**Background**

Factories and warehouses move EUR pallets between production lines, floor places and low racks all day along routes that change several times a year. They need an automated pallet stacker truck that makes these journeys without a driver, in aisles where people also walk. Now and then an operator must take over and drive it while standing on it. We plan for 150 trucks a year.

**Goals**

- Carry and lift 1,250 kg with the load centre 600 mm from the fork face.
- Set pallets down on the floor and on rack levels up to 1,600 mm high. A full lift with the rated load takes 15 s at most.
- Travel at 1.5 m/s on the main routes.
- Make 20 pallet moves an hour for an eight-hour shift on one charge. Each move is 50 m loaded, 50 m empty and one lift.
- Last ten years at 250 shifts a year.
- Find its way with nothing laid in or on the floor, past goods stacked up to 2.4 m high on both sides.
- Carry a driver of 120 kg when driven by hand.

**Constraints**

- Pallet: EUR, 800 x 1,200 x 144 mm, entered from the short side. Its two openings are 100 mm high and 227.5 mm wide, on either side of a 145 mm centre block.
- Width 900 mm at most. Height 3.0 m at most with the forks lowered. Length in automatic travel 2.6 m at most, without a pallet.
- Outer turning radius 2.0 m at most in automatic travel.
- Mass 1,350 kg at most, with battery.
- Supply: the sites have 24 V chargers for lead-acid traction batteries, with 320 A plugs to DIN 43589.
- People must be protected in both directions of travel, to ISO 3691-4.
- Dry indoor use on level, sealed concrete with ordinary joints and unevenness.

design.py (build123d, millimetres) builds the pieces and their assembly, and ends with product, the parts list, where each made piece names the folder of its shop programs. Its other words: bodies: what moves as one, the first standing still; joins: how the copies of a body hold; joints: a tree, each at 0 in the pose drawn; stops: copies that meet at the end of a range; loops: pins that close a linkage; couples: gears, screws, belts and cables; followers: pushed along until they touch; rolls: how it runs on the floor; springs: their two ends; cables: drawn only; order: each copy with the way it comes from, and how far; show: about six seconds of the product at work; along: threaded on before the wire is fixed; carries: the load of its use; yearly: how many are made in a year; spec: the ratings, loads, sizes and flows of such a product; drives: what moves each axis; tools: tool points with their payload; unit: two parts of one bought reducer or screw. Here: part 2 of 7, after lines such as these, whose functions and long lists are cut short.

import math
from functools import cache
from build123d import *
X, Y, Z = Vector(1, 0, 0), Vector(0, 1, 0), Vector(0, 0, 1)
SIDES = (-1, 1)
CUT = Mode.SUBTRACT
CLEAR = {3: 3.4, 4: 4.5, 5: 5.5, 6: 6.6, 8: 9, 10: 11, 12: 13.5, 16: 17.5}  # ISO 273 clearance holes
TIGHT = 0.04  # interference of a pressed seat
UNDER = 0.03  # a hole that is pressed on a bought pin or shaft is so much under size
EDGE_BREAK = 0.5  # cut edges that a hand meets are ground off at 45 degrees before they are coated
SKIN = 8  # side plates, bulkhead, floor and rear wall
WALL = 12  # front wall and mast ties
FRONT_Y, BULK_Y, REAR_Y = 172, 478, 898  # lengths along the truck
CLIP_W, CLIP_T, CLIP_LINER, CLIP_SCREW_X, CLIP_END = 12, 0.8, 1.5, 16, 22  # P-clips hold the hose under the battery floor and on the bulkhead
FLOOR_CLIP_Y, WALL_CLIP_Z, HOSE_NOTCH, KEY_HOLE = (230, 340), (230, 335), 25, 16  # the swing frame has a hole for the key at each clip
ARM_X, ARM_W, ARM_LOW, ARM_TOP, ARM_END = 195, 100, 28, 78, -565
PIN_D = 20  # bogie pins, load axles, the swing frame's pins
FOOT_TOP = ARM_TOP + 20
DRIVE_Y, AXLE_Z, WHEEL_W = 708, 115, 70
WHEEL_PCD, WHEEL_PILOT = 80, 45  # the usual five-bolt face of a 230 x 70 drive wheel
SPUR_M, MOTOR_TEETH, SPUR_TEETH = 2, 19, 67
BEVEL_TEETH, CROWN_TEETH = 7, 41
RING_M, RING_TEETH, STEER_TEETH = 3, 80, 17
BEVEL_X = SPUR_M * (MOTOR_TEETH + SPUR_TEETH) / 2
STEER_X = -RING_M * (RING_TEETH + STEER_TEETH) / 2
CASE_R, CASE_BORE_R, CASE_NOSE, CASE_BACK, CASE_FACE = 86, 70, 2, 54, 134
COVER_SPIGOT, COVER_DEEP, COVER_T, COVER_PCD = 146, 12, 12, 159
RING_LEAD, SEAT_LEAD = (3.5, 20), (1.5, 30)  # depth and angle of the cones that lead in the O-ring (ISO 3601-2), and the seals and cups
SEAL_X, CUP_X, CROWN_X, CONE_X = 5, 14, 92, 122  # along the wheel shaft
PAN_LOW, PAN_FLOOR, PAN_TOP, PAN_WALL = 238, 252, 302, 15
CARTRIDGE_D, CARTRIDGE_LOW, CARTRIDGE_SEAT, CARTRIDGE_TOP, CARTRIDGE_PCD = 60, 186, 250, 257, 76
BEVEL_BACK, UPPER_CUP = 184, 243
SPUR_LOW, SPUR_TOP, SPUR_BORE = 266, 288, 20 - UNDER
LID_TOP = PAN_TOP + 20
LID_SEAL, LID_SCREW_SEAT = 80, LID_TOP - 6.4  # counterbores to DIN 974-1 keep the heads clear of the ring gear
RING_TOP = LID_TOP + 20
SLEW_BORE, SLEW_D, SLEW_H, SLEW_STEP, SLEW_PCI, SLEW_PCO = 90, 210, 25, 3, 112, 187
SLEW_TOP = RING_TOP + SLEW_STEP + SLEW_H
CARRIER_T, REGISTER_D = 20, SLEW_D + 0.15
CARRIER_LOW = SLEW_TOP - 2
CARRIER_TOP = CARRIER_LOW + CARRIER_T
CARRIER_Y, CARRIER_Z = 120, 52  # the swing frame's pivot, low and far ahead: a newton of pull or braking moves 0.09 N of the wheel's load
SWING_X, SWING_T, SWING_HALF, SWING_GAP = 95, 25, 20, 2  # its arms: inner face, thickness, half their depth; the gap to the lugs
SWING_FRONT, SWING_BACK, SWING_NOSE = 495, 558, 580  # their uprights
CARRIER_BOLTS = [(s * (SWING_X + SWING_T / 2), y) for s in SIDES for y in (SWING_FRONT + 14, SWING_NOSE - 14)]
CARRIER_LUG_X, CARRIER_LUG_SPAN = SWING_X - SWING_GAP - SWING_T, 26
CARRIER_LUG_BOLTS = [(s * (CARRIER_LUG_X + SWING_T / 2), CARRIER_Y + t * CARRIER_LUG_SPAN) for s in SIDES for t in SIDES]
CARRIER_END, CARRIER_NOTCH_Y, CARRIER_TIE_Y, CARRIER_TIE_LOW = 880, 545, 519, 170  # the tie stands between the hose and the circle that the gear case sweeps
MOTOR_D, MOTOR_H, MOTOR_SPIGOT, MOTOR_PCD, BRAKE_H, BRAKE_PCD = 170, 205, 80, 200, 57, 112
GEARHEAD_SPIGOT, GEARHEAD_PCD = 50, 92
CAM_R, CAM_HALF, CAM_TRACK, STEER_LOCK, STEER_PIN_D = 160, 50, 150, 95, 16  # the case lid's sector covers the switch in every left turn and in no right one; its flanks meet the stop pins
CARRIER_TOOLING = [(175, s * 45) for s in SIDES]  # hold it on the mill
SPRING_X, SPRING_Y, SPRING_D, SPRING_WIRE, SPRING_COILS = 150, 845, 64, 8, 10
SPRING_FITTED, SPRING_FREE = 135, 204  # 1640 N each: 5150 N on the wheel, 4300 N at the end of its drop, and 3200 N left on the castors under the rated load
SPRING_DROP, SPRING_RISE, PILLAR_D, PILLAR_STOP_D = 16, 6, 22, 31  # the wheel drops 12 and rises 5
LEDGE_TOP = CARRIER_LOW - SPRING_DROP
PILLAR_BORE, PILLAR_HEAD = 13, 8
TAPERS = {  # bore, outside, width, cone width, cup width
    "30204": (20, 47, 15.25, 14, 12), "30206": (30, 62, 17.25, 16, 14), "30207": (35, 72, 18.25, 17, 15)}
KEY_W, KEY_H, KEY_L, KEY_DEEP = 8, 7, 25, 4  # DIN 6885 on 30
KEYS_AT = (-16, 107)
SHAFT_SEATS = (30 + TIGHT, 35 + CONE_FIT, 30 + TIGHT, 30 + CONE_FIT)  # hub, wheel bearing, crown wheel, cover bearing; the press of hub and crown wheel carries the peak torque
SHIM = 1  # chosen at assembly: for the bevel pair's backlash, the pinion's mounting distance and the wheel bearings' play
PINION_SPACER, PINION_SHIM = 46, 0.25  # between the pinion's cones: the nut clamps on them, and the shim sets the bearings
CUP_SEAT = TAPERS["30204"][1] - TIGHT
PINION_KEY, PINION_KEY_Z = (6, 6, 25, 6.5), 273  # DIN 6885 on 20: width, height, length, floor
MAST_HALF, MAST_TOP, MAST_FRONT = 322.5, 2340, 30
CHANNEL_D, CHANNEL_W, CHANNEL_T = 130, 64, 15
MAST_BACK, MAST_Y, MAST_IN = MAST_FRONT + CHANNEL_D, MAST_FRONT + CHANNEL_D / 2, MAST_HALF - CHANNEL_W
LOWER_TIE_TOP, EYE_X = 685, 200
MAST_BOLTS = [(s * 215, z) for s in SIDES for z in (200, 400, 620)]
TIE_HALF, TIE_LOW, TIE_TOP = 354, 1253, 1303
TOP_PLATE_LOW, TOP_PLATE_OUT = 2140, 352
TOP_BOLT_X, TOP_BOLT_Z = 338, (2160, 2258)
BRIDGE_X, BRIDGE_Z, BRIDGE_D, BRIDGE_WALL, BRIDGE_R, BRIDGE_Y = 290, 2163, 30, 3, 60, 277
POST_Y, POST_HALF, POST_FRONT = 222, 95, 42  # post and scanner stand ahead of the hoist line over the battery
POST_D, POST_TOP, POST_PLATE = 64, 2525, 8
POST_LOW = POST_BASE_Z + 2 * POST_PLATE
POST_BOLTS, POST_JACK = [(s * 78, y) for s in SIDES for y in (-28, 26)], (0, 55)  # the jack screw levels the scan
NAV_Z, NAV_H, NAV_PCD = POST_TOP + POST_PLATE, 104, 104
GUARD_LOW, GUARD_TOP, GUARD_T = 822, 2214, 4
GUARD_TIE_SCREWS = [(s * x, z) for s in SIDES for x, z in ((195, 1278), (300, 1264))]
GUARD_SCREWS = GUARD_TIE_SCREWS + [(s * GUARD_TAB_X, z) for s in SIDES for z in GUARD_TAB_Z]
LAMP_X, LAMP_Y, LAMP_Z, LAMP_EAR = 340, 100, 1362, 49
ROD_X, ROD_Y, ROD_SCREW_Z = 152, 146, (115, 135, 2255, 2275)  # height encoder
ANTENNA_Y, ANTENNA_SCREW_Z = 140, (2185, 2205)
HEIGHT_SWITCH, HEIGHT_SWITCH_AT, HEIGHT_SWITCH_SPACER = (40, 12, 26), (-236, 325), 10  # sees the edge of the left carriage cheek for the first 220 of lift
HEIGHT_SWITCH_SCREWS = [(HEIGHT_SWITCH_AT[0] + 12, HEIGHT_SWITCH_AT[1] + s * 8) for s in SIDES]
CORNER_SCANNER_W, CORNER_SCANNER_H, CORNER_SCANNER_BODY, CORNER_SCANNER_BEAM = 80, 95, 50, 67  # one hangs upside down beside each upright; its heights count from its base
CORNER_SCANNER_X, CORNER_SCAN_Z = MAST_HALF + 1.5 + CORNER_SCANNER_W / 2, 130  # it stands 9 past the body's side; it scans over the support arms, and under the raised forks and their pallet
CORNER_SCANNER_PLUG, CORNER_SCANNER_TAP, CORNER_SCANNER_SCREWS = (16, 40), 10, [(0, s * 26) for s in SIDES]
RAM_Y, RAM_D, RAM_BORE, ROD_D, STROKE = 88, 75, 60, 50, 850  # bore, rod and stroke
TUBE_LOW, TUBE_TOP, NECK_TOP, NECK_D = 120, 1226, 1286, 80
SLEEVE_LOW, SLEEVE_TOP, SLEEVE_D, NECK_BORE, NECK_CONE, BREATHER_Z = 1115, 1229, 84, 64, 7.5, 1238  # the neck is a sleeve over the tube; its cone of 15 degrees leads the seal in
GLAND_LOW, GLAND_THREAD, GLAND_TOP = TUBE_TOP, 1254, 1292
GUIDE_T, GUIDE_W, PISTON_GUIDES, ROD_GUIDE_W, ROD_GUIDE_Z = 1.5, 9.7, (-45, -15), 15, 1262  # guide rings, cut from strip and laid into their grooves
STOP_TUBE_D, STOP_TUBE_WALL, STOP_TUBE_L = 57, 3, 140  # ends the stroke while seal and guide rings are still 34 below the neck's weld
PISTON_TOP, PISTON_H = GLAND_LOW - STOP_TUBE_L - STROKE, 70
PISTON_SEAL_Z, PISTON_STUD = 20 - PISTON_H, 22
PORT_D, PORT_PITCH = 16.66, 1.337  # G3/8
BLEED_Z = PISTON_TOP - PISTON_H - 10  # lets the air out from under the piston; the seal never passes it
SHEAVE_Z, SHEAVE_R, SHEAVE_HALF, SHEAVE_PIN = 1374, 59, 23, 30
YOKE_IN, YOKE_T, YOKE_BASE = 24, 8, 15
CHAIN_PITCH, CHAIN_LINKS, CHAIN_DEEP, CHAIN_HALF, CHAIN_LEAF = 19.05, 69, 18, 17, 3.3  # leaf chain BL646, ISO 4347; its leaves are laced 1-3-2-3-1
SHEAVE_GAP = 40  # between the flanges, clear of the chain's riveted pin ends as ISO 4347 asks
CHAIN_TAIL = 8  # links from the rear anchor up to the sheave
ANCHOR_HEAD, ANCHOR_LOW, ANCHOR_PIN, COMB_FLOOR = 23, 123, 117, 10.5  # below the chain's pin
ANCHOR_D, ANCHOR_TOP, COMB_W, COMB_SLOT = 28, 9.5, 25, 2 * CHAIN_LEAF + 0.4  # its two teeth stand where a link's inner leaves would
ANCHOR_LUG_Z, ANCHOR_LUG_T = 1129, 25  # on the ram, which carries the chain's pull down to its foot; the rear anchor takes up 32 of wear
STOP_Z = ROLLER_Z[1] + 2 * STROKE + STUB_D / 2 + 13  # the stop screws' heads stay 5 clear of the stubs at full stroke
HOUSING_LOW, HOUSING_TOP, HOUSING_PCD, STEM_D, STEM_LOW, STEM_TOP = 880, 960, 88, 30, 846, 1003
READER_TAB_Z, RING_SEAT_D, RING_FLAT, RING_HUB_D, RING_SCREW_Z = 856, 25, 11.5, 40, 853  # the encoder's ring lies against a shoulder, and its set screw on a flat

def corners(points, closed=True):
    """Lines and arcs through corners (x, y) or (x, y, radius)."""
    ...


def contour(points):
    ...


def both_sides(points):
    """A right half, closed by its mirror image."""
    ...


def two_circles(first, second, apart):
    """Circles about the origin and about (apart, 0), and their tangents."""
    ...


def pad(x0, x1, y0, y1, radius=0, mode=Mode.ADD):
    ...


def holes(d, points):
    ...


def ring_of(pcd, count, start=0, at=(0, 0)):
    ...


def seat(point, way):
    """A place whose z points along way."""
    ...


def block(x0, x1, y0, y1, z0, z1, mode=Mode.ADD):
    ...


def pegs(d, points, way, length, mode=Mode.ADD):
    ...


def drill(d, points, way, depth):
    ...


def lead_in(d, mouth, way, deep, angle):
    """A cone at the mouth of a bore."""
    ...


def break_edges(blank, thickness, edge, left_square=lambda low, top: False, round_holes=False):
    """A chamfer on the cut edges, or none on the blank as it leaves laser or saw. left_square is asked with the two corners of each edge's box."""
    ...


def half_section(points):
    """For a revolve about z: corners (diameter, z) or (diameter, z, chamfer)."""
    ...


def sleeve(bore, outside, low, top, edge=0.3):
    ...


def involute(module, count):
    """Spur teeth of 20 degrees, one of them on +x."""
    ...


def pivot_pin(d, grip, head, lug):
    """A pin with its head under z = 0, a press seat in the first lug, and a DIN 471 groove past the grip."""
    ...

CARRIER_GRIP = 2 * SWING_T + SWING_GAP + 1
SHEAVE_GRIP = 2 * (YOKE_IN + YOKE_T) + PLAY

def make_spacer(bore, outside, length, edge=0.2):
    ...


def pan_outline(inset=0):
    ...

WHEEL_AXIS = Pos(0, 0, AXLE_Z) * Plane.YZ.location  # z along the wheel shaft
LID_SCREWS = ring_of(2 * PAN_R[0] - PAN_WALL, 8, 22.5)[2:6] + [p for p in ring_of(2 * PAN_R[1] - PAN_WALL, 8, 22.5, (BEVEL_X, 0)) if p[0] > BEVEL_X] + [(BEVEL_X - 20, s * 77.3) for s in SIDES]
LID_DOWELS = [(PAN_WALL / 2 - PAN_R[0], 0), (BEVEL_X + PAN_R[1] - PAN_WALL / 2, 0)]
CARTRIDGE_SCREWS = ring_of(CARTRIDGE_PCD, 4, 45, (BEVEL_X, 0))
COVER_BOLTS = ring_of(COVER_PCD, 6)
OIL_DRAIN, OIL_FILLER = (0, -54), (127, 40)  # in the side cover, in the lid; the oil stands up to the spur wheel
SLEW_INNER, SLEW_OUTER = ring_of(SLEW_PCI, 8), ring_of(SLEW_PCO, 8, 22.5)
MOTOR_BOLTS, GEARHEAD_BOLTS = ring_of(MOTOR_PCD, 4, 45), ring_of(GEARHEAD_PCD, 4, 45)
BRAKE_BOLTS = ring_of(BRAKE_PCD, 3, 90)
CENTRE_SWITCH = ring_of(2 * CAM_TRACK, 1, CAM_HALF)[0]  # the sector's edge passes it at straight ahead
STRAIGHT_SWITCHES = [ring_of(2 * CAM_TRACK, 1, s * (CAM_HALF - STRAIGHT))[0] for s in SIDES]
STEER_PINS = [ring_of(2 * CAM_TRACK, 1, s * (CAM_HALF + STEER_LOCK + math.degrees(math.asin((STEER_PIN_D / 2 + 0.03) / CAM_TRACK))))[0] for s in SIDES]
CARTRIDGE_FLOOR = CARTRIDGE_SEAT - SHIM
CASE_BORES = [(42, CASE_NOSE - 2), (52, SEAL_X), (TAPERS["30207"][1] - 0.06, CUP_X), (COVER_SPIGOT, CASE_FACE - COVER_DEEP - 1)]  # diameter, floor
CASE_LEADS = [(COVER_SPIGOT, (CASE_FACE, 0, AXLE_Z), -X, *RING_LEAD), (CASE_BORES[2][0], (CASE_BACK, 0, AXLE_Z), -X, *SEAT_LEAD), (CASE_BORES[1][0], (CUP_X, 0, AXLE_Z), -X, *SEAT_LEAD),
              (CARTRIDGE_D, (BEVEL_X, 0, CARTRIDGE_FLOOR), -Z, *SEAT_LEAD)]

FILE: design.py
def gear_case_form(stock=0):
    """The outside of the casting, parted at y = 0; stock lies on the two faces that are machined."""
    draft = 90 * math.tan(math.radians(1.6))
    with BuildPart(mode=Mode.PRIVATE) as barrel:
        revolve(WHEEL_AXIS * half_section([(0, 0), (88, 0), (98, 38), (2 * CASE_R, 44, 7), (2 * CASE_R, CASE_FACE + 10), (0, CASE_FACE + 10)]), Axis((0, 0, AXLE_Z), X))
        with BuildSketch():
            add(contour([(CASE_NOSE, 0), (CASE_NOSE + draft, -90), (CASE_FACE + stock, -90), (CASE_FACE + 2 * stock, 0), (CASE_FACE + stock, 90), (CASE_NOSE + draft, 90)]))
        extrude(amount=PAN_LOW, mode=Mode.INTERSECT)
    with BuildPart(mode=Mode.PRIVATE) as pan:
        extrude(Pos(0, 0, PAN_LOW) * pan_outline(), amount=PAN_TOP + 2 * stock - PAN_LOW, dir=Z)
        with BuildSketch(Plane.YZ):
            add(contour(both_sides([(0, PAN_LOW), (90, PAN_LOW + draft), (90, PAN_TOP + stock), (0, PAN_TOP + 2 * stock)])))
        extrude(amount=200, both=True, mode=Mode.INTERSECT)
    with BuildPart() as form:
        add([barrel.part, pan.part])
        neck = [(0, AXLE_Z + 30), (45, AXLE_Z + 30), (45, PAN_LOW + 1.5, 8), (56, PAN_LOW + 4), (0, PAN_LOW + 4)]
        revolve(Pos(BEVEL_X, 0) * (Plane.XZ * contour(neck)), Axis((BEVEL_X, 0, 0), Z))
    return form.part


def gear_case_room(beyond=0):
    """What the core leaves hollow; beyond is the length of its prints."""
    with BuildPart() as room:
        bore = [(0, -beyond), (37, -beyond), (37, SEAL_X + 3), (46, SEAL_X + 3), (46, CUP_X + 3), (66, CUP_X + 3), (66, CASE_BACK), (2 * CASE_BORE_R, CASE_BACK, 3), (2 * CASE_BORE_R, CASE_FACE + beyond), (0, CASE_FACE + beyond)]
        revolve(WHEEL_AXIS * half_section(bore), Axis((0, 0, AXLE_Z), X))
        pegs(CARTRIDGE_D - 6, [(BEVEL_X, 0, AXLE_Z + 30)], Z, PAN_FLOOR - AXLE_Z)
        with BuildPart() as pan:
            extrude(Pos(0, 0, PAN_FLOOR) * pan_outline(PAN_WALL), amount=PAN_TOP + beyond - PAN_FLOOR, dir=Z)
            fillet(pan.edges().group_by(Axis.Z)[0], 5)
    return room.part


def make_gear_case():
    form, room = gear_case_form(), gear_case_room()
    with BuildPart() as case:
        add(form)
        add(room, mode=CUT)
        for d, floor in CASE_BORES:
            drill(d, [(floor, 0, AXLE_Z)], X, CASE_FACE - floor)
        drill(CARTRIDGE_D, [(BEVEL_X, 0, PAN_TOP)], -Z, PAN_TOP - AXLE_Z - 40)
        drill(94, [(BEVEL_X, 0, PAN_TOP)], -Z, PAN_TOP - CARTRIDGE_FLOOR)
        for lead in CASE_LEADS:
            lead_in(*lead)
        drill(6, [(x, y, CARTRIDGE_FLOOR) for x, y in CARTRIDGE_SCREWS], -Z, 15)
        drill(6, [(x, y, PAN_TOP) for x, y in LID_SCREWS], -Z, 15)
        drill(6, [(x, y, PAN_TOP) for x, y in LID_DOWELS], -Z, 10)
        drill(6, [(CASE_FACE, y, AXLE_Z + z) for y, z in COVER_BOLTS], -X, 15)
    return case.part


def make_case_lid():  # it is bedded in flange sealant
    with BuildPart() as lid:
        with BuildSketch(Plane.XY.offset(PAN_TOP)):
            add(contour([(0, 0), *[ring_of(4 * CAM_R, 1, s * CAM_HALF)[0] for s in SIDES]]))
            Circle(CAM_R, mode=Mode.INTERSECT)
            add(pan_outline())
        extrude(amount=LID_TOP - PAN_TOP)
        drill(66, [(0, 0, PAN_TOP)], Z, 20)
        drill(LID_SEAL, [(0, 0, LID_TOP)], -Z, 12)
        lead_in(LID_SEAL, (0, 0, LID_TOP), -Z, *SEAT_LEAD)
        drill(8, [(x, y, PAN_TOP) for x, y in SLEW_INNER], Z, 20)
        drill(6, [(x, y, PAN_TOP) for x, y in LID_DOWELS], Z, 11)  # blind: they shut the dowels in
        drill(12, [(*OIL_FILLER, PAN_TOP)], Z, 20)
        with Locations(*[(x, y, LID_TOP) for x, y in LID_SCREWS]):
            CounterBoreHole(CLEAR[6] / 2, 5.5, LID_TOP - LID_SCREW_SEAT)
    return lid.part


def make_side_cover():
    low, out, cup = CASE_FACE - COVER_DEEP, CASE_FACE + COVER_T, CONE_X + TAPERS["30206"][2]
    spigot, groove, bore = COVER_SPIGOT - 0.06, COVER_SPIGOT - 4.8, TAPERS["30206"][1] - 2 * TIGHT
    with BuildPart() as cover:
        revolve(half_section([(bore, low, 0.5), (spigot, low, 0.8), (spigot, low + 2), (groove, low + 2), (groove, low + 6), (spigot, low + 6), (spigot, CASE_FACE), (2 * CASE_R, CASE_FACE),
                              (2 * CASE_R, out, 1), (82, out), (76, out + 3), (0, out + 3), (0, cup + 2), (52, cup + 2), (52, cup), (bore, cup)]), Axis.Z)
        drill(CLEAR[6], [(x, y, CASE_FACE) for x, y in COVER_BOLTS], Z, COVER_T)
        drill(12, [(*OIL_DRAIN, low)], Z, out - low)
    return cover.part


def make_wheel_shaft():
    collar, (hub, near, crown, far) = CUP_X + TAPERS["30207"][2] + SHIM, SHAFT_SEATS
    with BuildPart() as shaft:
        revolve(half_section([(0, -50), (20, -50, 1.2), (20, -36), (17.6, -36), (17.6, -32), (hub, -32, 0.8), (hub, 0), (near, 0, 1), (near, collar), (44, collar, 0.5),
                              (44, CROWN_X, 0.5), (crown, CROWN_X), (crown, CONE_X - SHIM), (far, CONE_X), (far, CONE_X + 16, 1), (0, CONE_X + 16)]), Axis.Z)
        with BuildSketch(Plane.YZ.offset(15 - KEY_DEEP)):
            with Locations(*[(0, z) for z in KEYS_AT]):
                SlotOverall(KEY_L, KEY_W, rotation=90)
        extrude(amount=KEY_H, mode=CUT)
    return shaft.part


def make_key(width=KEY_W, height=KEY_H, length=KEY_L, floor=15 - KEY_DEEP):
    with BuildPart() as key:
        with BuildSketch(Plane.YZ.offset(floor)):
            SlotOverall(length, width, rotation=90)
        extrude(amount=height)
    return key.part


def make_wheel_hub():
    pilot = WHEEL_PILOT - 0.05
    with BuildPart() as hub:
        revolve(half_section([(30, -33, 0.5), (pilot, -33, 1), (pilot, -20), (104, -20, 0.5), (104, -6, 0.5), (50, -6), (50, 0, 0.5), (30, 0, 0.5)]), Axis.Z)
        block(0, 18.3, -KEY_W / 2, KEY_W / 2, -33, 0, CUT)
        drill(10, [(x, y, -20) for x, y in ring_of(WHEEL_PCD, 5)], Z, 14)
    return hub.part


def make_drive_wheel():
    w = WHEEL_W / 2
    with BuildPart() as wheel:
        revolve(half_section([(WHEEL_PILOT, -32), (150, -32), (160, -w), (2 * AXLE_Z, -w, 5), (2 * AXLE_Z, w, 5), (168, w), (160, -20, 6), (WHEEL_PILOT, -20)]), Axis.Z)
        drill(CLEAR[10], [(x, y, -32) for x, y in ring_of(WHEEL_PCD, 5)], Z, 12)
    return wheel.part


def taper_race(size, z):
    bore, outside = TAPERS[size][:2]
    return 0.3 * bore + 0.7 * outside - 2.5 + z / 2


def make_taper_cup(size):
    """Its back lies on z = 0."""
    _, outside, _, _, width = TAPERS[size]
    with BuildPart() as cup:
        revolve(half_section([(taper_race(size, 0), 0), (outside, 0, 0.8), (outside, width), (taper_race(size, width), width)]), Axis.Z)
    return cup.part


def make_taper_cone(size):
    """Inner ring, rollers and cage as one."""
    bore, _, total, width, cup = TAPERS[size]
    with BuildPart() as cone:
        revolve(half_section([(bore, total - width), (bore + 6, total - width), (taper_race(size, 2.5) - 0.08, 2.5), (taper_race(size, cup) - 0.08, cup), (bore + 11, cup + 1), (bore + 11, total), (bore, total, 0.8)]), Axis.Z)
    return cone.part


def make_lip_seal(shaft, outside, width):
    with BuildPart() as seal:
        revolve(half_section([(shaft + 3, 0), (outside, 0, 0.4), (outside, width), (outside - 3, width), (outside - 3, 2), (shaft + 5, 2), (shaft + 5, width - 0.5), (shaft + 2, width - 0.5), (shaft, width - 1.5), (shaft, width - 2.5)]), Axis.Z)
    return seal.part


def make_o_ring(bore, cord):
    with BuildPart() as ring:
        Torus((bore + cord) / 2, cord / 2)
    return ring.part


def make_crown_wheel():  # the lapped pair is drawn by its pitch cones
    cone = lambda r: BEVEL_X + r * BEVEL_TEETH / CROWN_TEETH + 0.15
    with BuildPart() as wheel:
        revolve(half_section([(30, CROWN_X, 0.5), (52, CROWN_X, 1), (56, 106), (84, 106), (88, cone(44)), (132, cone(66)), (132, 114, 2), (56, 117), (41, CONE_X - SHIM), (30, CONE_X - SHIM, 0.5)]), Axis.Z)
        block(0, 18.3, -KEY_W / 2, KEY_W / 2, CROWN_X, CONE_X, CUT)
    return wheel.part


def make_bevel_pinion():
    cone, key = lambda r: 2 * (r * BEVEL_TEETH / CROWN_TEETH - 0.15), make_key(*PINION_KEY)
    with BuildPart() as pinion:
        revolve(half_section([(0, AXLE_Z + 44), (cone(44), AXLE_Z + 44), (cone(67), AXLE_Z + 67), (27, AXLE_Z + 67.5), (27, BEVEL_BACK), (20, BEVEL_BACK), (20, SPUR_TOP - 1), (17, SPUR_TOP - 1), (17, SPUR_TOP + 11, 0.6), (0, SPUR_TOP + 11)]), Axis.Z)
        add(Pos(0, 0, PINION_KEY_Z) * key, mode=CUT)
    return pinion.part


def make_bearing_cartridge():
    lower, body = BEVEL_BACK + TAPERS["30204"][2], CARTRIDGE_D - 0.04
    with BuildPart() as cartridge:
        revolve(half_section([(CUP_SEAT, CARTRIDGE_LOW, 0.5), (body, CARTRIDGE_LOW, 1), (body, CARTRIDGE_SEAT), (90, CARTRIDGE_SEAT), (90, CARTRIDGE_TOP, 0.5), (CUP_SEAT, CARTRIDGE_TOP, 0.5),
                              (CUP_SEAT, UPPER_CUP), (40, UPPER_CUP), (40, lower), (CUP_SEAT, lower)]), Axis.Z)
        drill(CLEAR[6], [(x - BEVEL_X, y, CARTRIDGE_SEAT) for x, y in CARTRIDGE_SCREWS], Z, 7)
    return cartridge.part


def make_cartridge_shim():
    with BuildPart() as shim:
        with BuildSketch():
            Circle(45)
            holes(CARTRIDGE_D + 0.5, [(0, 0)])
            holes(CLEAR[6], [(x - BEVEL_X, y) for x, y in CARTRIDGE_SCREWS])
        extrude(amount=SHIM)
    return shim.part


def make_pinion_spacer():
    return make_spacer(20.2, 26, PINION_SPACER)


def make_shaft_nut():  # GUK M17 x 1
    with BuildPart() as nut:
        revolve(half_section([(17, 0), (28, 0, 1), (28, 6), (24, 6), (24, 8.7, 1), (17, 8.7)]), Axis.Z)
        with PolarLocations(14, 4):
            Box(4, 4, 12, mode=CUT)
    return nut.part


def make_spur_wheel():
    low = UPPER_CUP + TAPERS["30204"][2]
    with BuildPart() as wheel:
        extrude(Pos(0, 0, SPUR_LOW) * involute(SPUR_M, SPUR_TEETH), amount=SPUR_TOP - SPUR_LOW)
        pegs(31, [(0, 0, low)], Z, SPUR_LOW - low)
        revolve(half_section([(0, low), (SPUR_BORE + 1, low), (SPUR_BORE, low + 0.5), (SPUR_BORE, SPUR_TOP - 0.5), (SPUR_BORE + 1, SPUR_TOP), (0, SPUR_TOP)]), Axis.Z, mode=CUT)
        block(0, 12.8, -3, 3, low, SPUR_TOP, CUT)
    return wheel.part


def keyed_pinion(module, count, low, top, bore, key, key_to):
    with BuildPart() as pinion:
        extrude(Pos(0, 0, low) * involute(module, count), amount=top - low)
        revolve(half_section([(0, low), (bore + 1, low), (bore, low + 0.5), (bore, top - 0.5), (bore + 1, top), (0, top)]), Axis.Z, mode=CUT)
        block(0, key_to, -key / 2, key / 2, low, top, CUT)
    return pinion.part


def make_motor_pinion():
    return keyed_pinion(SPUR_M, MOTOR_TEETH, SPUR_LOW - 2, SPUR_TOP + 2, 16, 5, 10.3)


def make_steering_pinion():
    return keyed_pinion(RING_M, STEER_TEETH, LID_TOP - 1, RING_TOP + 2, 20, 6, 12.8)


def make_ring_gear():
    lower, upper = LID_SEAL - 0.2, SLEW_BORE - 0.2
    with BuildPart() as gear:
        extrude(Pos(0, 0, LID_TOP) * involute(RING_M, RING_TEETH), amount=RING_TOP - LID_TOP)
        revolve(half_section([(0, LID_TOP - 3), (lower, LID_TOP - 3, 0.6), (lower, LID_TOP + 1), (upper, RING_TOP - 1), (upper, RING_TOP + 4, 0.6), (0, RING_TOP + 4)]), Axis.Z)  # pilots
        drill(66, [(0, 0, LID_TOP - 3)], Z, 30)
        drill(CLEAR[8], [(x, y, LID_TOP) for x, y in SLEW_INNER], Z, 20)
    return gear.part


def make_slewing_inner_ring():
    race = RING_TOP + (SLEW_H + SLEW_STEP) / 2
    with BuildPart() as ring:
        revolve(half_section([(SLEW_BORE, RING_TOP, 0.5), (148, RING_TOP), (148, race - 6), (160, race), (148, race + 6), (148, RING_TOP + SLEW_H), (SLEW_BORE, RING_TOP + SLEW_H, 0.5)]), Axis.Z)  # the balls are drawn as a ridge
        with Locations(*[(x, y, RING_TOP + SLEW_H) for x, y in SLEW_INNER]):
            CounterBoreHole(CLEAR[8] / 2, 7, 9)
    return ring.part


def make_slewing_outer_ring():
    race = RING_TOP + (SLEW_H + SLEW_STEP) / 2
    with BuildPart() as ring:
        revolve(half_section([(148.2, SLEW_TOP - SLEW_H), (SLEW_D - 0.04, SLEW_TOP - SLEW_H, 1), (SLEW_D - 0.04, SLEW_TOP, 0.5), (148.2, SLEW_TOP), (148.2, race + 6), (160.2, race), (148.2, race - 6)]), Axis.Z)
        drill(8, [(x, y, SLEW_TOP) for x, y in SLEW_OUTER], -Z, SLEW_H)
    return ring.part


def make_drive_carrier():
    front, end, neck = SWING_FRONT - DRIVE_Y, CARRIER_END - DRIVE_Y, SWING_X + SWING_T + 6
    with BuildPart() as carrier:
        with BuildSketch(Plane.XY.offset(CARRIER_LOW)):
            add(contour(both_sides([(neck, front, 5), (neck, front + 55, 20), (194, -55, 25), (194, 55, 25), (188, end, 30)])))
            holes(MOTOR_SPIGOT, [(0, 0)])
            holes(GEARHEAD_SPIGOT, [(STEER_X, 0)])
            holes(CLEAR[8], SLEW_OUTER)
            holes(8, MOTOR_BOLTS)
            holes(6, [(STEER_X + x, y) for x, y in GEARHEAD_BOLTS])
            holes(12.5, [CENTRE_SWITCH, *STRAIGHT_SWITCHES])
            holes(STEER_PIN_D - UNDER, STEER_PINS)
            holes(CLEAR[16], [(x, y - DRIVE_Y) for x, y in CARRIER_BOLTS])
            holes(CLEAR[6], CARRIER_TOOLING)
            holes(22, [OIL_FILLER])  # for the funnel and the key
            pad(-45, 45, front - 20, CARRIER_NOTCH_Y - DRIVE_Y, 18, CUT)  # hose
            with Locations(*[(s * SPRING_X, SPRING_Y - DRIVE_Y - 2) for s in SIDES]):
                SlotOverall(PILLAR_D + 14, PILLAR_D + 4, rotation=90, mode=CUT)
        extrude(amount=CARRIER_T)
        drill(REGISTER_D, [(0, 0, CARRIER_LOW)], Z, SLEW_TOP - CARRIER_LOW)  # register for the slewing ring
    return carrier.part


def make_carrier_arm(edge=EDGE_BREAK):
    """It reaches forward under the battery floor. The steered gear case swings past its upright and under its nose."""
    low, high, nose = CARRIER_Z - SWING_HALF, CARRIER_Z + SWING_HALF, LID_TOP + 6
    with BuildPart() as arm:
        with BuildSketch(Plane.YZ):
            add(contour([(CARRIER_Y - SWING_HALF, low, 15), (SWING_BACK, low, 25), (SWING_BACK, nose, 5), (SWING_NOSE, nose, 4), (SWING_NOSE, CARRIER_LOW), (SWING_FRONT, CARRIER_LOW),
                         (SWING_FRONT, high, 8), (CARRIER_Y - SWING_HALF, high, 15)]))
            holes(PIN_D + 3, [(CARRIER_Y, CARRIER_Z)])
        extrude(amount=SWING_T)
        drill(16, [(SWING_T / 2, y, CARRIER_LOW) for _, y in CARRIER_BOLTS[:2]], -Z, 23)
        break_edges(arm.part, SWING_T, edge)
    return arm.part


def make_carrier_web(edge=EDGE_BREAK):
    """With the arms it makes a flat beam that takes the wheel's side force."""
    with BuildPart() as web:
        with BuildSketch():
            pad(-SWING_X, SWING_X, FRONT_Y, SWING_BACK - 28)
            holes(KEY_HOLE, [(CLIP_SCREW_X, y) for y in FLOOR_CLIP_Y])
        extrude(amount=SKIN)
        break_edges(web.part, SKIN, edge, round_holes=True)
    return web.part


def make_carrier_tie():
    with BuildPart() as tie:
        with BuildSketch(Plane.XZ):
            pad(-SWING_X, SWING_X, CARRIER_TIE_LOW, CARRIER_LOW - 10)
            holes(KEY_HOLE, [(CLIP_SCREW_X, z) for z in WALL_CLIP_Z])
        extrude(amount=-SKIN)
    return tie.part


def make_carrier_lug():
    """It is bolted up to the foot plate, and lines itself up on its pin."""
    half, low = CARRIER_LUG_SPAN + 15, CARRIER_Z - SWING_HALF
    with BuildPart() as lug:
        with BuildSketch(Plane.YZ):
            add(contour([(CARRIER_Y - half, ARM_TOP), (CARRIER_Y - half, low, 12), (CARRIER_Y + half, low, 12), (CARRIER_Y + half, ARM_TOP)]))
            holes(PIN_D, [(CARRIER_Y, CARRIER_Z)])
        extrude(amount=SWING_T)
        drill(16, [(SWING_T / 2, y, ARM_TOP) for _, y in CARRIER_LUG_BOLTS[:2]], -Z, 23)
    return lug.part


def make_carrier_pin():
    return pivot_pin(PIN_D, CARRIER_GRIP, (26, 4), SWING_T)


def make_flanged_bush(bore, outside, length, flange, thick):
    with BuildPart() as bush:
        revolve(half_section([(bore + 0.04, thick - length), (outside, thick - length, 0.5), (outside, 0), (flange, 0), (flange, thick), (bore + 0.04, thick)]), Axis.Z)
    return bush.part


def make_drive_spring():  # its coils are drawn as a sleeve
    with BuildPart() as spring:
        with BuildSketch():
            Circle(SPRING_D / 2)
            Circle(SPRING_D / 2 - SPRING_WIRE, mode=CUT)
        extrude(amount=SPRING_FITTED)
    return spring.part


def make_spring_pillar():
    stop, head, pilot = CARRIER_TOP + SPRING_RISE - LEDGE_TOP, CARRIER_TOP + SPRING_FITTED - LEDGE_TOP, SPRING_D - 2 * SPRING_WIRE - 1
    with BuildPart() as pillar:
        revolve(half_section([(PILLAR_BORE, 0), (PILLAR_D, 0, 0.5), (PILLAR_D, stop), (PILLAR_STOP_D, stop), (PILLAR_STOP_D, head - 8), (pilot, head - 8, 1.5), (pilot, head),
                              (SPRING_D + 2, head), (SPRING_D + 2, head + PILLAR_HEAD, 1), (PILLAR_BORE, head + PILLAR_HEAD)]), Axis.Z)
    return pillar.part


def make_traction_motor():
    """Its flange lies on z = 0; the nose carries the lower bearing down into the gear case."""
    nose = PAN_TOP + 3 - CARRIER_TOP
    with BuildPart() as motor:
        revolve(half_section([(20.1, nose), (60, nose, 1.5), (60, -8), (MOTOR_SPIGOT - 0.04, -8, 1), (MOTOR_SPIGOT - 0.04, 0), (MOTOR_D - 4, 0), (MOTOR_D - 4, 30), (MOTOR_D, 30), (MOTOR_D, MOTOR_H - 30), (MOTOR_D - 4, MOTOR_H - 30),
                              (MOTOR_D - 4, MOTOR_H, 8), (20.1, MOTOR_H), (20.1, MOTOR_H - 24), (91, MOTOR_H - 24), (91, 24), (20.1, 24)]), Axis.Z)
        with BuildSketch():
            with PolarLocations(MOTOR_PCD / 2 - 10, 4, 45):
                SlotOverall(44, 24)
            holes(CLEAR[8], MOTOR_BOLTS)
        extrude(amount=12)
        block(MOTOR_D / 2 - 6, MOTOR_D / 2 + 16, -40, 40, 150, 190)  # terminal board
        pegs(12, [(MOTOR_D / 2 + 16, y, 170) for y in (-26, 0, 26)], X, 10)
        drill(6, [(x, y, MOTOR_H) for x, y in BRAKE_BOLTS], -Z, 16)
    return motor.part


def make_traction_rotor():
    low, shoulder = SPUR_LOW - 2 - CARRIER_TOP, SPUR_TOP + 2 - CARRIER_TOP
    with BuildPart() as rotor:
        revolve(half_section([(0, low - 9), (12, low - 9, 0.8), (12, low + 1), (16, low + 1, 0.5), (16, shoulder), (20, shoulder), (20, 24.2), (90, 24.2), (90, MOTOR_H - 24.2), (20, MOTOR_H - 24.2), (20, MOTOR_H + BRAKE_H + 18, 1), (0, MOTOR_H + BRAKE_H + 18)]), Axis.Z)
        block(5, 10, -2.5, 2.5, low + 3, shoulder - 3)  # keys
        block(6, 12.5, -3, 3, MOTOR_H + 10, MOTOR_H + 28)
    return rotor.part


def make_brake_body():
    with BuildPart() as brake:
        revolve(half_section([(40, 0), (128, 0), (128, BRAKE_H, 2), (40, BRAKE_H), (40, 18.2), (98, 18.2), (98, 9), (40, 9)]), Axis.Z)
        drill(CLEAR[6], [(x, y, 0) for x, y in BRAKE_BOLTS], Z, BRAKE_H)
        drill(4, [(t * 38, s * 12, BRAKE_H) for s in SIDES for t in SIDES], -Z, 10)
    return brake.part


def make_brake_disc():
    with BuildPart() as disc:
        revolve(half_section([(20, 9.1), (96, 9.1), (96, 18.1), (34, 18.1), (34, 29), (20, 29)]), Axis.Z)
        block(0, 12.8, -3, 3, 9, 29, CUT)
    return disc.part


def make_encoder_ring(bore):
    with BuildPart() as ring:
        revolve(sleeve(bore, 51, 2, 12, 0.5), Axis.Z)
    return ring.part


def make_tiller_encoder_ring():
    low, screw = STEM_LOW + 2 - READER_TAB_Z, RING_SCREW_Z - READER_TAB_Z
    with BuildPart() as ring:
        revolve(half_section([(RING_SEAT_D, low), (RING_HUB_D, low, 0.5), (RING_HUB_D, 2), (51, 2, 0.5), (51, 12, 0.5), (RING_SEAT_D, 12, 0.5)]), Axis.Z)
        drill(5, [(0, 0, screw)], Y, RING_HUB_D / 2)
    return ring.part


def make_encoder_reader():
    with BuildPart() as reader:
        block(26, 46, -18, 18, 0, 12)
        drill(CLEAR[4], [(38, s * 12, 0) for s in SIDES], Z, 12)
    return reader.part

def make_steering_motor():
    nose = RING_TOP + 10 - CARRIER_TOP
    with BuildPart() as motor:
        with BuildSketch():
            RectangleRounded(80, 80, 7)
            holes(CLEAR[6], GEARHEAD_BOLTS)
        extrude(amount=10)
        revolve(half_section([(0, nose), (GEARHEAD_SPIGOT - 0.04, nose, 1), (GEARHEAD_SPIGOT - 0.04, 5), (72, 5), (72, 85), (78, 88), (78, 215, 3), (56, 215), (56, 245, 4), (0, 245)]), Axis.Z)  # gearhead, motor, encoder
        block(-14, 14, -52, -30, 180, 208)  # plug
        revolve(half_section([(0, nose), (25.1, nose), (25.1, 10), (50.2, 10), (50.2, 30), (0, 30)]), Axis.Z, mode=CUT)
    return motor.part


def make_steering_shaft():
    low, shoulder = LID_TOP - CARRIER_TOP, RING_TOP + 2 - CARRIER_TOP
    with BuildPart() as shaft:
        revolve(half_section([(0, low), (20, low, 0.5), (20, shoulder), (25, shoulder), (25, 10.1), (50, 10.1), (50, 29.9), (0, 29.9)]), Axis.Z)
        block(6, 12.5, -3, 3, low + 2, shoulder - 2)
        drill(6, [(0, 0, low)], Z, 16)
    return shaft.part


def make_centre_switch():
    with BuildPart() as switch:
        revolve(half_section([(0, LID_TOP + 3), (12, LID_TOP + 3, 0.5), (12, CARRIER_TOP + 10), (10, CARRIER_TOP + 10), (10, CARRIER_TOP + 22), (0, CARRIER_TOP + 22)]), Axis.Z)
    return switch.part


def make_oil_plug():
    with BuildPart() as plug:
        revolve(half_section([(0, -12), (12, -12, 0.8), (12, 0), (17, 0), (17, 3, 0.5), (0, 3)]), Axis.Z)
        with BuildSketch(Plane.XY.offset(3)):
            RegularPolygon(3, 6, major_radius=False)
        extrude(amount=-7, mode=CUT)
    return plug.part


def make_breather(d, thread, across, high):
    """A plug with a sintered filter under its cap."""
    with BuildPart() as breather:
        revolve(half_section([(d / 3, -thread), (d, -thread, 0.5), (d, 0), (across, 0), (across, high / 2), (0.8 * across, high / 2), (0.8 * across, high, 0.5), (0, high), (0, 0), (d / 3, 0)]), Axis.Z)
        with BuildSketch(Plane.XY.offset(high)):
            RegularPolygon(d / 4, 6, major_radius=False)
        extrude(amount=-high / 2, mode=CUT)
    return breather.part


# ======================================================================== Mast
def make_upright(edge=EDGE_BREAK):
    """The web's outer face lies on x = 0."""
    with BuildPart() as upright:
        with BuildSketch():
            pad(0, CHANNEL_W, -CHANNEL_D / 2, CHANNEL_D / 2)
            pad(CHANNEL_T, CHANNEL_W, CHANNEL_T - CHANNEL_D / 2, CHANNEL_D / 2 - CHANNEL_T, mode=CUT)
        extrude(amount=MAST_TOP - FOOT_TOP)
        drill(10, [(0, 0, STOP_Z - FOOT_TOP)], X, CHANNEL_T)
        break_edges(upright.part, 0, edge, lambda low, top: top.Z - low.Z > 1)  # the sawn ends
    return upright.part


def make_lower_tie(edge=EDGE_BREAK):
    eye = [(EYE_X + 48, LOWER_TIE_TOP, 10), (EYE_X + 16, LOWER_TIE_TOP + 32, 22), (EYE_X - 16, LOWER_TIE_TOP + 32, 22), (EYE_X - 48, LOWER_TIE_TOP, 10)]
    with BuildPart() as tie:
        with BuildSketch(Plane.XZ):
            add(contour(both_sides([(MAST_HALF - 14, FOOT_TOP), (MAST_HALF - 14, LOWER_TIE_TOP, 8), *eye])))
            holes(26, [(s * EYE_X, LOWER_TIE_TOP + 4) for s in SIDES])  # lifting eyes
            holes(CLEAR[12], MAST_BOLTS)
            holes(5, [(ROD_X, z) for z in ROD_SCREW_Z[:2]])
            holes(4, HEIGHT_SWITCH_SCREWS)
        extrude(amount=-WALL)
        break_edges(tie.part, WALL, edge)
    return tie.part


def make_middle_tie(edge=EDGE_BREAK):
    with BuildPart() as tie:
        with BuildSketch(Plane.XZ):
            pad(-TIE_HALF, TIE_HALF, TIE_LOW, TIE_TOP, 6)
            holes(6, GUARD_TIE_SCREWS)
        extrude(amount=-WALL)
        break_edges(tie.part, WALL, edge)
    return tie.part


def make_guard_tab():
    with BuildPart() as tab:
        with BuildSketch(Plane.XZ):
            RectangleRounded(40, 60, 6)
            holes(6, [(0, 0)])
        extrude(amount=-WALL)
    return tab.part


def make_top_lug():
    with BuildPart() as lug:
        with BuildSketch(Plane.XZ):
            pad(MAST_HALF, TOP_PLATE_OUT, TOP_PLATE_LOW, MAST_TOP)
            holes(10, [(TOP_BOLT_X, z) for z in TOP_BOLT_Z])
            holes(5, [(TOP_BOLT_X, z) for z in ANTENNA_SCREW_Z])
        extrude(amount=10, both=True)
    return lug.part


def make_top_plate():
    with BuildPart() as plate:
        with BuildSketch(Plane.XZ):
            pad(MAST_IN, TOP_PLATE_OUT, TOP_PLATE_LOW, MAST_TOP, 3)
            holes(CLEAR[10], [(TOP_BOLT_X, z) for z in TOP_BOLT_Z])
        extrude(amount=WALL / 2, both=True)
    return plate.part


def make_encoder_arm():
    with BuildPart() as arm:
        with BuildSketch(Plane.XZ):
            add(contour([(MAST_IN, 2240), (MAST_IN, 2290), (ROD_X - 12, 2290, 4), (ROD_X - 12, 2240, 4)]))
            holes(5, [(ROD_X, z) for z in ROD_SCREW_Z[2:]])
        extrude(amount=-WALL)
    return arm.part


def make_bridge_tube():
    path = Wire(corners(both_sides([(BRIDGE_X, 0), (BRIDGE_X, BRIDGE_Y - FRONT_Y, BRIDGE_R)]), closed=False))
    with BuildPart() as bridge:
        with BuildSketch(Plane.XZ):
            with Locations((BRIDGE_X, 0)):
                Circle(BRIDGE_D / 2)
                Circle(BRIDGE_D / 2 - BRIDGE_WALL, mode=CUT)
        sweep(path=path)
    return bridge.part


def post_plate(hole, jack=()):
    with BuildPart() as plate:
        with BuildSketch():
            pad(-POST_HALF, POST_HALF, -POST_FRONT, BRIDGE_Y + BRIDGE_D / 2 - POST_Y, 14)
            holes(hole, POST_BOLTS)
            if jack:
                holes(8, [jack])
        extrude(amount=POST_PLATE)
    return plate.part


def make_post_base():
    return post_plate(8)


def make_post_foot():
    return post_plate(CLEAR[8], POST_JACK)


def make_post():
    with BuildPart() as post:
        with BuildSketch():
            Circle(POST_D / 2)
            Circle(POST_D / 2 - 3, mode=CUT)
        extrude(amount=POST_TOP - POST_LOW)
    return post.part


def make_post_gusset():
    with BuildPart() as gusset:
        with BuildSketch(Plane.XZ):
            add(contour([(POST_D / 2, 0), (92, 0), (92, 10, 6), (POST_D / 2 + 12, 28, 10), (POST_D / 2, 28)]))
        extrude(amount=2.5, both=True)
    return gusset.part


def make_scanner_flange():
    with BuildPart() as flange:
        with BuildSketch():
            Circle(85)
            holes(CLEAR[6], ring_of(NAV_PCD, 4, 45))
            holes(20, [(0, 0)])  # vents the post
        extrude(amount=POST_PLATE)
    return flange.part


def make_navigation_scanner():
    with BuildPart() as scanner:
        revolve(half_section([(0, 0), (150, 0), (150, 9, 2), (127, 16), (127, NAV_H - 20), (142, NAV_H - 18), (142, NAV_H - 10, 2), (70, NAV_H), (20.1, NAV_H), (20.1, NAV_H - 15), (36.2, NAV_H - 15), (36.2, NAV_H - 25), (0, NAV_H - 25)]), Axis.Z)
        pegs(26, [(-60, 0, 34)], -X, 30)  # angled plug
        pegs(16, [(-90, 0, 34)], -X, 26)
        drill(6, [(x, y, 0) for x, y in ring_of(NAV_PCD, 4, 45)], Z, 14)
    return scanner.part


def make_navigation_head():
    with BuildPart() as head:
        revolve(half_section([(0, -24.9), (36, -24.9), (36, -15.1), (20, -15.1), (20, 1), (47, 1), (45, 40, 4), (0, 40)]), Axis.Z)
        drill(22, [(0, -17, 21)], -Y, 10)  # the beam's window
    return head.part


def make_cable_tie():
    with BuildPart() as tie:
        with BuildSketch():
            add(two_circles(POST_D / 2 + 1.5, 4.7, POST_D / 2 + 3.2))
            pad(-POST_D / 2 - 7, -POST_D / 2, -5, 5, 1)
            add(two_circles(POST_D / 2, 3.2, POST_D / 2 + 3.2), mode=CUT)  # post and cable
        extrude(amount=7.6)
    return tie.part


def make_antenna():
    low, top = ANTENNA_SCREW_Z
    with BuildPart() as antenna:
        block(-11, 11, -6, 0, low - 12, top + 10)
        block(-11, 11, -24, 0, low - 20, low - 10)
        pegs(20, [(0, -13, low - 20)], -Z, 155)
        drill(CLEAR[5], [(0, 0, z) for z in ANTENNA_SCREW_Z], -Y, 6)
    return antenna.part


def make_mast_guard():
    with BuildPart() as guard:
        with BuildSketch(Plane.XZ):
            add(contour(both_sides([(MAST_HALF - 2, GUARD_LOW, 15), (MAST_HALF - 2, TOP_PLATE_LOW - 6, 10), (MAST_IN - 4, TOP_PLATE_LOW - 6, 8), (MAST_IN - 4, GUARD_TOP, 15)])))
            holes(10, GUARD_SCREWS)  # room for the pane to grow
        extrude(amount=-GUARD_T)
    return guard.part


def make_name_sheet():  # A4
    with BuildPart() as sheet:
        with BuildSketch(Plane.XZ):
            Rectangle(297, 210)
        extrude(amount=-0.5)
    return sheet.part


def make_lamp_bracket():
    with BuildPart() as bracket:
        with BuildSketch(Plane.YZ):
            add(contour([(MAST_BACK, TIE_LOW + 3), (MAST_BACK, LAMP_Z + 42, 25), (LAMP_Y - 60, LAMP_Z + 42, 35), (LAMP_Y - 60, LAMP_Z - 30, 25), (MAST_BACK - 30, TIE_LOW + 3, 10)]))
            holes(4, [(LAMP_Y + s * LAMP_EAR, LAMP_Z) for s in SIDES])
            holes(44, [(LAMP_Y, LAMP_Z)])
        extrude(amount=2.5, both=True)
    return bracket.part


def make_amber_lamp():
    with BuildPart() as lamp:
        with BuildSketch():
            Circle(42)
            SlotOverall(2 * LAMP_EAR + 12, 14, rotation=90)
            holes(CLEAR[4], [(0, s * LAMP_EAR) for s in SIDES])
        extrude(amount=4)
        revolve(Plane.XZ * contour([(0, 4), (41, 4), (41, 45, 36), (0, 45)]), Axis.Z)
    return lamp.part


def make_height_switch():
    """Its back lies on y = 0; the sensing spot is at its outer end."""
    (w, thick, h), (x0, z0) = HEIGHT_SWITCH, HEIGHT_SWITCH_AT
    with BuildPart() as switch:
        with BuildSketch(Plane.XZ):
            RectangleRounded(w, h, 2)
        extrude(amount=thick)
        with Locations(*[seat((x - x0, -thick, z - z0), -Y) for x, z in HEIGHT_SWITCH_SCREWS]):
            CounterBoreHole(CLEAR[4] / 2, 3.8, 4.5)
    return switch.part


def make_scanner_shelf():  # it is welded from above and round its ends, square to the upright within half a degree
    """About the scanner's axis, with the upright toward -x. The slot leads the scanner's socket in, and its round end locates it."""
    root, rim, half, slot = MAST_HALF - CORNER_SCANNER_X, CORNER_SCANNER_W / 2 + 2, CORNER_SCANNER_W / 2 + 5, CORNER_SCANNER_PLUG[0] / 2 + 0.25
    with BuildPart() as shelf:
        with BuildSketch():
            add(contour([(root, -half), (rim, -half, 6), (rim, -slot, 4), (0, -slot), (0, slot), (rim, slot, 4), (rim, half, 6), (root, half)]))
            Circle(slot, mode=CUT)
            holes(CLEAR[5], CORNER_SCANNER_SCREWS)
        extrude(amount=SKIN)
    return shelf.part


def make_corner_scanner():
    """Its base lies on z = 0, with a keyed M12 plug (IEC 61076-2-101) in its socket."""
    with BuildPart() as scanner:
        with BuildSketch():
            RectangleRounded(CORNER_SCANNER_W, CORNER_SCANNER_W, 8)
        extrude(amount=-CORNER_SCANNER_BODY)
        fillet(scanner.edges().group_by(Axis.Z)[0], 2)
        pegs(CORNER_SCANNER_PLUG[0], [(0, 0, 0)], Z, CORNER_SCANNER_PLUG[1])
        drill(5, [(x, y, 0) for x, y in CORNER_SCANNER_SCREWS], -Z, CORNER_SCANNER_TAP)
    return scanner.part


def make_corner_scanner_window():
    with BuildPart() as window:
        revolve(half_section([(0, -CORNER_SCANNER_H), (54, -CORNER_SCANNER_H, 3), (64, -CORNER_SCANNER_BODY), (0, -CORNER_SCANNER_BODY)]), Axis.Z)
    return window.part


def make_encoder_rod():
    z0, z1, z2, z3 = ROD_SCREW_Z
    with BuildPart() as rod:
        pegs(12, [(0, 0, z1 + 10)], Z, z2 - z1 - 20)
        for low, top in ((z0, z1), (z2, z3)):
            block(-10, 10, -8, MAST_BACK - ROD_Y, low - 10, top + 10)
        drill(CLEAR[5], [(0, -8, z) for z in ROD_SCREW_Z], Y, 30)
    return rod.part


# ======================================================================== Ram and chain
def make_ram_foot():
    with BuildPart() as foot:
        revolve(half_section([(PORT_D, ARM_TOP), (40, ARM_TOP, 1), (40, FOOT_TOP), (RAM_D, FOOT_TOP, 1), (RAM_D, TUBE_LOW, 2), (RAM_BORE - 0.4, TUBE_LOW), (RAM_BORE - 0.4, TUBE_LOW + 8, 1),
                              (8, TUBE_LOW + 8), (8, ARM_TOP + 16), (PORT_D, ARM_TOP + 16)]), Axis.Z)
    return foot.part


def make_ram_tube():
    with BuildPart() as tube:
        with BuildSketch():
            Circle(RAM_D / 2)
            Circle(RAM_BORE / 2, mode=CUT)
        extrude(amount=TUBE_TOP - TUBE_LOW)
        drill(8, [(RAM_D / 2, 0, BLEED_Z - TUBE_LOW)], -X, 12)
    return tube.part


def make_bleed_plug():  # its taper thread is drawn straight
    with BuildPart() as plug:
        revolve(half_section([(0, -8), (8, -8, 0.5), (8, 0), (0, 0)]), Axis.Z)
        with BuildSketch():
            RegularPolygon(2, 6, major_radius=False)
        extrude(amount=-4, mode=CUT)
    return plug.part


def make_ram_neck():  # thread M68 x 2; it is welded round its lower end, with a mandrel through both bores
    socket = RAM_D + 0.4
    with BuildPart() as neck:
        revolve(half_section([(socket, SLEEVE_LOW, 0.5), (SLEEVE_D, SLEEVE_LOW, 0.5), (SLEEVE_D, SLEEVE_TOP), (NECK_D, SLEEVE_TOP + 4), (NECK_D, NECK_TOP, 0.5), (68, NECK_TOP), (68, GLAND_THREAD + 2), (68.4, GLAND_THREAD + 2),
                              (68.4, GLAND_THREAD - 2), (NECK_BORE, GLAND_THREAD - 2, 1), (NECK_BORE, TUBE_TOP + NECK_CONE), (RAM_BORE, TUBE_TOP), (socket, TUBE_TOP)]), Axis.Z)
        drill(5, [(NECK_D / 2, 0, BREATHER_Z)], -X, 9)  # the rod's side breathes here, clear of the seal's lip
    return neck.part


def make_anchor_lug():
    with BuildPart() as lug:
        with BuildSketch():
            add(contour(both_sides([(SLEEVE_D / 2 + 12, 0, 3), (SLEEVE_D / 2 + 12, 35, 30), (22, SHEAVE_R + 20, 15)])))
            holes(SLEEVE_D + 0.3, [(0, 0)])
            holes(16.5, [(0, SHEAVE_R)])
        extrude(amount=ANCHOR_LUG_T)
    return lug.part


def make_ram_gland():
    bore, nose, pilot, groove = ROD_D + 0.5, RAM_BORE - 1, NECK_BORE - 0.06, ROD_D + 2 * GUIDE_T
    low, top = ROD_GUIDE_Z - 0.1, ROD_GUIDE_Z + ROD_GUIDE_W + 0.1
    with BuildPart() as gland:
        revolve(half_section([(bore, GLAND_LOW, 0.5), (nose, GLAND_LOW, 0.5), (nose, BREATHER_Z + 4), (pilot, BREATHER_Z + 4, 1), (pilot, GLAND_THREAD + 2), (68, GLAND_THREAD + 2, 1.5), (68, NECK_TOP - 4), (65, NECK_TOP - 4), (65, NECK_TOP),
                              (NECK_D, NECK_TOP), (NECK_D, GLAND_TOP, 0.5), (58, GLAND_TOP), (58, GLAND_TOP - 6), (bore, GLAND_TOP - 6), (bore, top), (groove, top), (groove, low), (bore, low)]), Axis.Z)
        drill(4, [(s * 36, 0, GLAND_TOP) for s in SIDES], -Z, 4)  # for the pin spanner
    return gland.part


def make_piston_seal():
    with BuildPart() as seal:
        revolve(half_section([(RAM_BORE - 10, -7), (RAM_BORE - 8, -7), (RAM_BORE - 5, -3.5), (RAM_BORE - 2, -7), (RAM_BORE + 1.4, -7), (RAM_BORE + 1.4, -5.5), (RAM_BORE - 0.2, 0), (RAM_BORE - 10, 0)]), Axis.Z)  # the lip as it is free
    return seal.part


def make_piston_rod():
    length = GLAND_TOP - PISTON_TOP
    with BuildPart() as rod:
        revolve(half_section([(0, 0), (ROD_D, 0), (ROD_D, length), (0, length)]), Axis.Z)
        drill(16, [(0, 0, 0)], Z, PISTON_STUD + 4)
        drill(12, [(0, 0, length)], -Z, 24)
    return rod.part


def make_stop_tube():
    with BuildPart() as tube:
        with BuildSketch():
            Circle(STOP_TUBE_D / 2)
            Circle(STOP_TUBE_D / 2 - STOP_TUBE_WALL, mode=CUT)
        extrude(amount=STOP_TUBE_L)
    return tube.part


def make_piston():  # stud M16
    d, groove, floor = RAM_BORE - 0.5, RAM_BORE - 10, RAM_BORE - 2 * GUIDE_T
    guides = [corner for z in PISTON_GUIDES for corner in ((d, z - 0.1), (floor, z - 0.1), (floor, z + GUIDE_W + 0.1), (d, z + GUIDE_W + 0.1))]
    with BuildPart() as piston:
        revolve(half_section([(0, -PISTON_H), (d, -PISTON_H, 1.5), (d, PISTON_SEAL_Z - 8), (groove, PISTON_SEAL_Z - 8), (groove, PISTON_SEAL_Z), (d, PISTON_SEAL_Z), *guides, (d, 0, 1),
                              (13, 0), (13, 4), (16, 4), (16, PISTON_STUD, 1.5), (0, PISTON_STUD)]), Axis.Z)
    return piston.part


def make_yoke_base():
    with BuildPart() as base:
        with BuildSketch():
            Rectangle(2 * YOKE_IN, 56)
        extrude(amount=YOKE_BASE)
        with Locations((0, 0, YOKE_BASE)):
            CounterSinkHole(CLEAR[12] / 2, 13.45, counter_sink_angle=90)
    return base.part


def make_yoke_cheek():
    with BuildPart() as cheek:
        with BuildSketch(Plane.YZ):
            add(contour(both_sides([(33, GLAND_TOP - SHEAVE_Z, 3), (33, 34, 30)])))
            holes(SHEAVE_PIN, [(0, 0)])
        extrude(amount=YOKE_T)
    return cheek.part


def make_sheave():
    tread, rim, w = 2 * SHEAVE_R * math.cos(math.asin(CHAIN_PITCH / 2 / SHEAVE_R)) - CHAIN_DEEP, 2 * SHEAVE_R + 10, SHEAVE_GAP / 2
    tread = round(tread - 0.05, 1)
    with BuildPart() as sheave:
        revolve(half_section([(34, -SHEAVE_HALF, 0.5), (rim, -SHEAVE_HALF, 0.5), (rim, -w), (tread, -w), (tread, w), (rim, w), (rim, SHEAVE_HALF, 0.5), (34, SHEAVE_HALF, 0.5)]), Axis.Z)
    return sheave.part


def make_sheave_pin():
    return pivot_pin(SHEAVE_PIN, SHEAVE_GRIP, (36, 3), YOKE_T)


def chain_pins():
    """(y, z) of each pin about the sheave's axis, from the rear anchor over the sheave down to the carriage."""
    pins, step = [(SHEAVE_R, k * CHAIN_PITCH) for k in range(-CHAIN_TAIL, 0)], 2 * math.asin(CHAIN_PITCH / 2 / SHEAVE_R)
    pins += [(SHEAVE_R * math.cos(k * step), SHEAVE_R * math.sin(k * step)) for k in range(int(math.pi / step) + 1)]
    while len(pins) <= CHAIN_LINKS:
        pins.append((-SHEAVE_R, pins[-1][1] - math.sqrt(CHAIN_PITCH ** 2 - (pins[-1][0] + SHEAVE_R) ** 2)))
    return pins


def make_pin_link():  # each pack of leaves is drawn as one plate
    """From the pin at the origin along +y."""
    with BuildPart() as link:
        for x, leaves in ((-CHAIN_HALF, 1), (-CHAIN_LEAF, 2), (CHAIN_HALF - CHAIN_LEAF, 1)):
            with BuildSketch(Plane.YZ.offset(x)):
                with Locations((CHAIN_PITCH / 2, 0)):
                    SlotCenterToCenter(CHAIN_PITCH, CHAIN_DEEP)
            extrude(amount=leaves * CHAIN_LEAF)
        pegs(7.9, [(-CHAIN_HALF, y, 0) for y in (0, CHAIN_PITCH)], X, 2 * CHAIN_HALF)
    return link.part


def make_inner_leaves():
    with BuildPart() as leaves:
        with BuildSketch(Plane.YZ):
            with Locations((CHAIN_PITCH / 2, 0)):
                SlotCenterToCenter(CHAIN_PITCH, CHAIN_DEEP)
            holes(8, [(0, 0), (CHAIN_PITCH, 0)])
        extrude(amount=1.5 * CHAIN_LEAF, both=True)
    return leaves.part


def chain_anchor_blank():  # thread M16
    with BuildPart() as blank:
        revolve(half_section([(0, -ANCHOR_LOW), (16, -ANCHOR_LOW, 1.5), (16, -ANCHOR_HEAD - 4), (13, -ANCHOR_HEAD - 4), (13, -ANCHOR_HEAD), (ANCHOR_D, -ANCHOR_HEAD, 1), (ANCHOR_D, ANCHOR_TOP, 1), (0, ANCHOR_TOP)]), Axis.Z)
    return blank.part
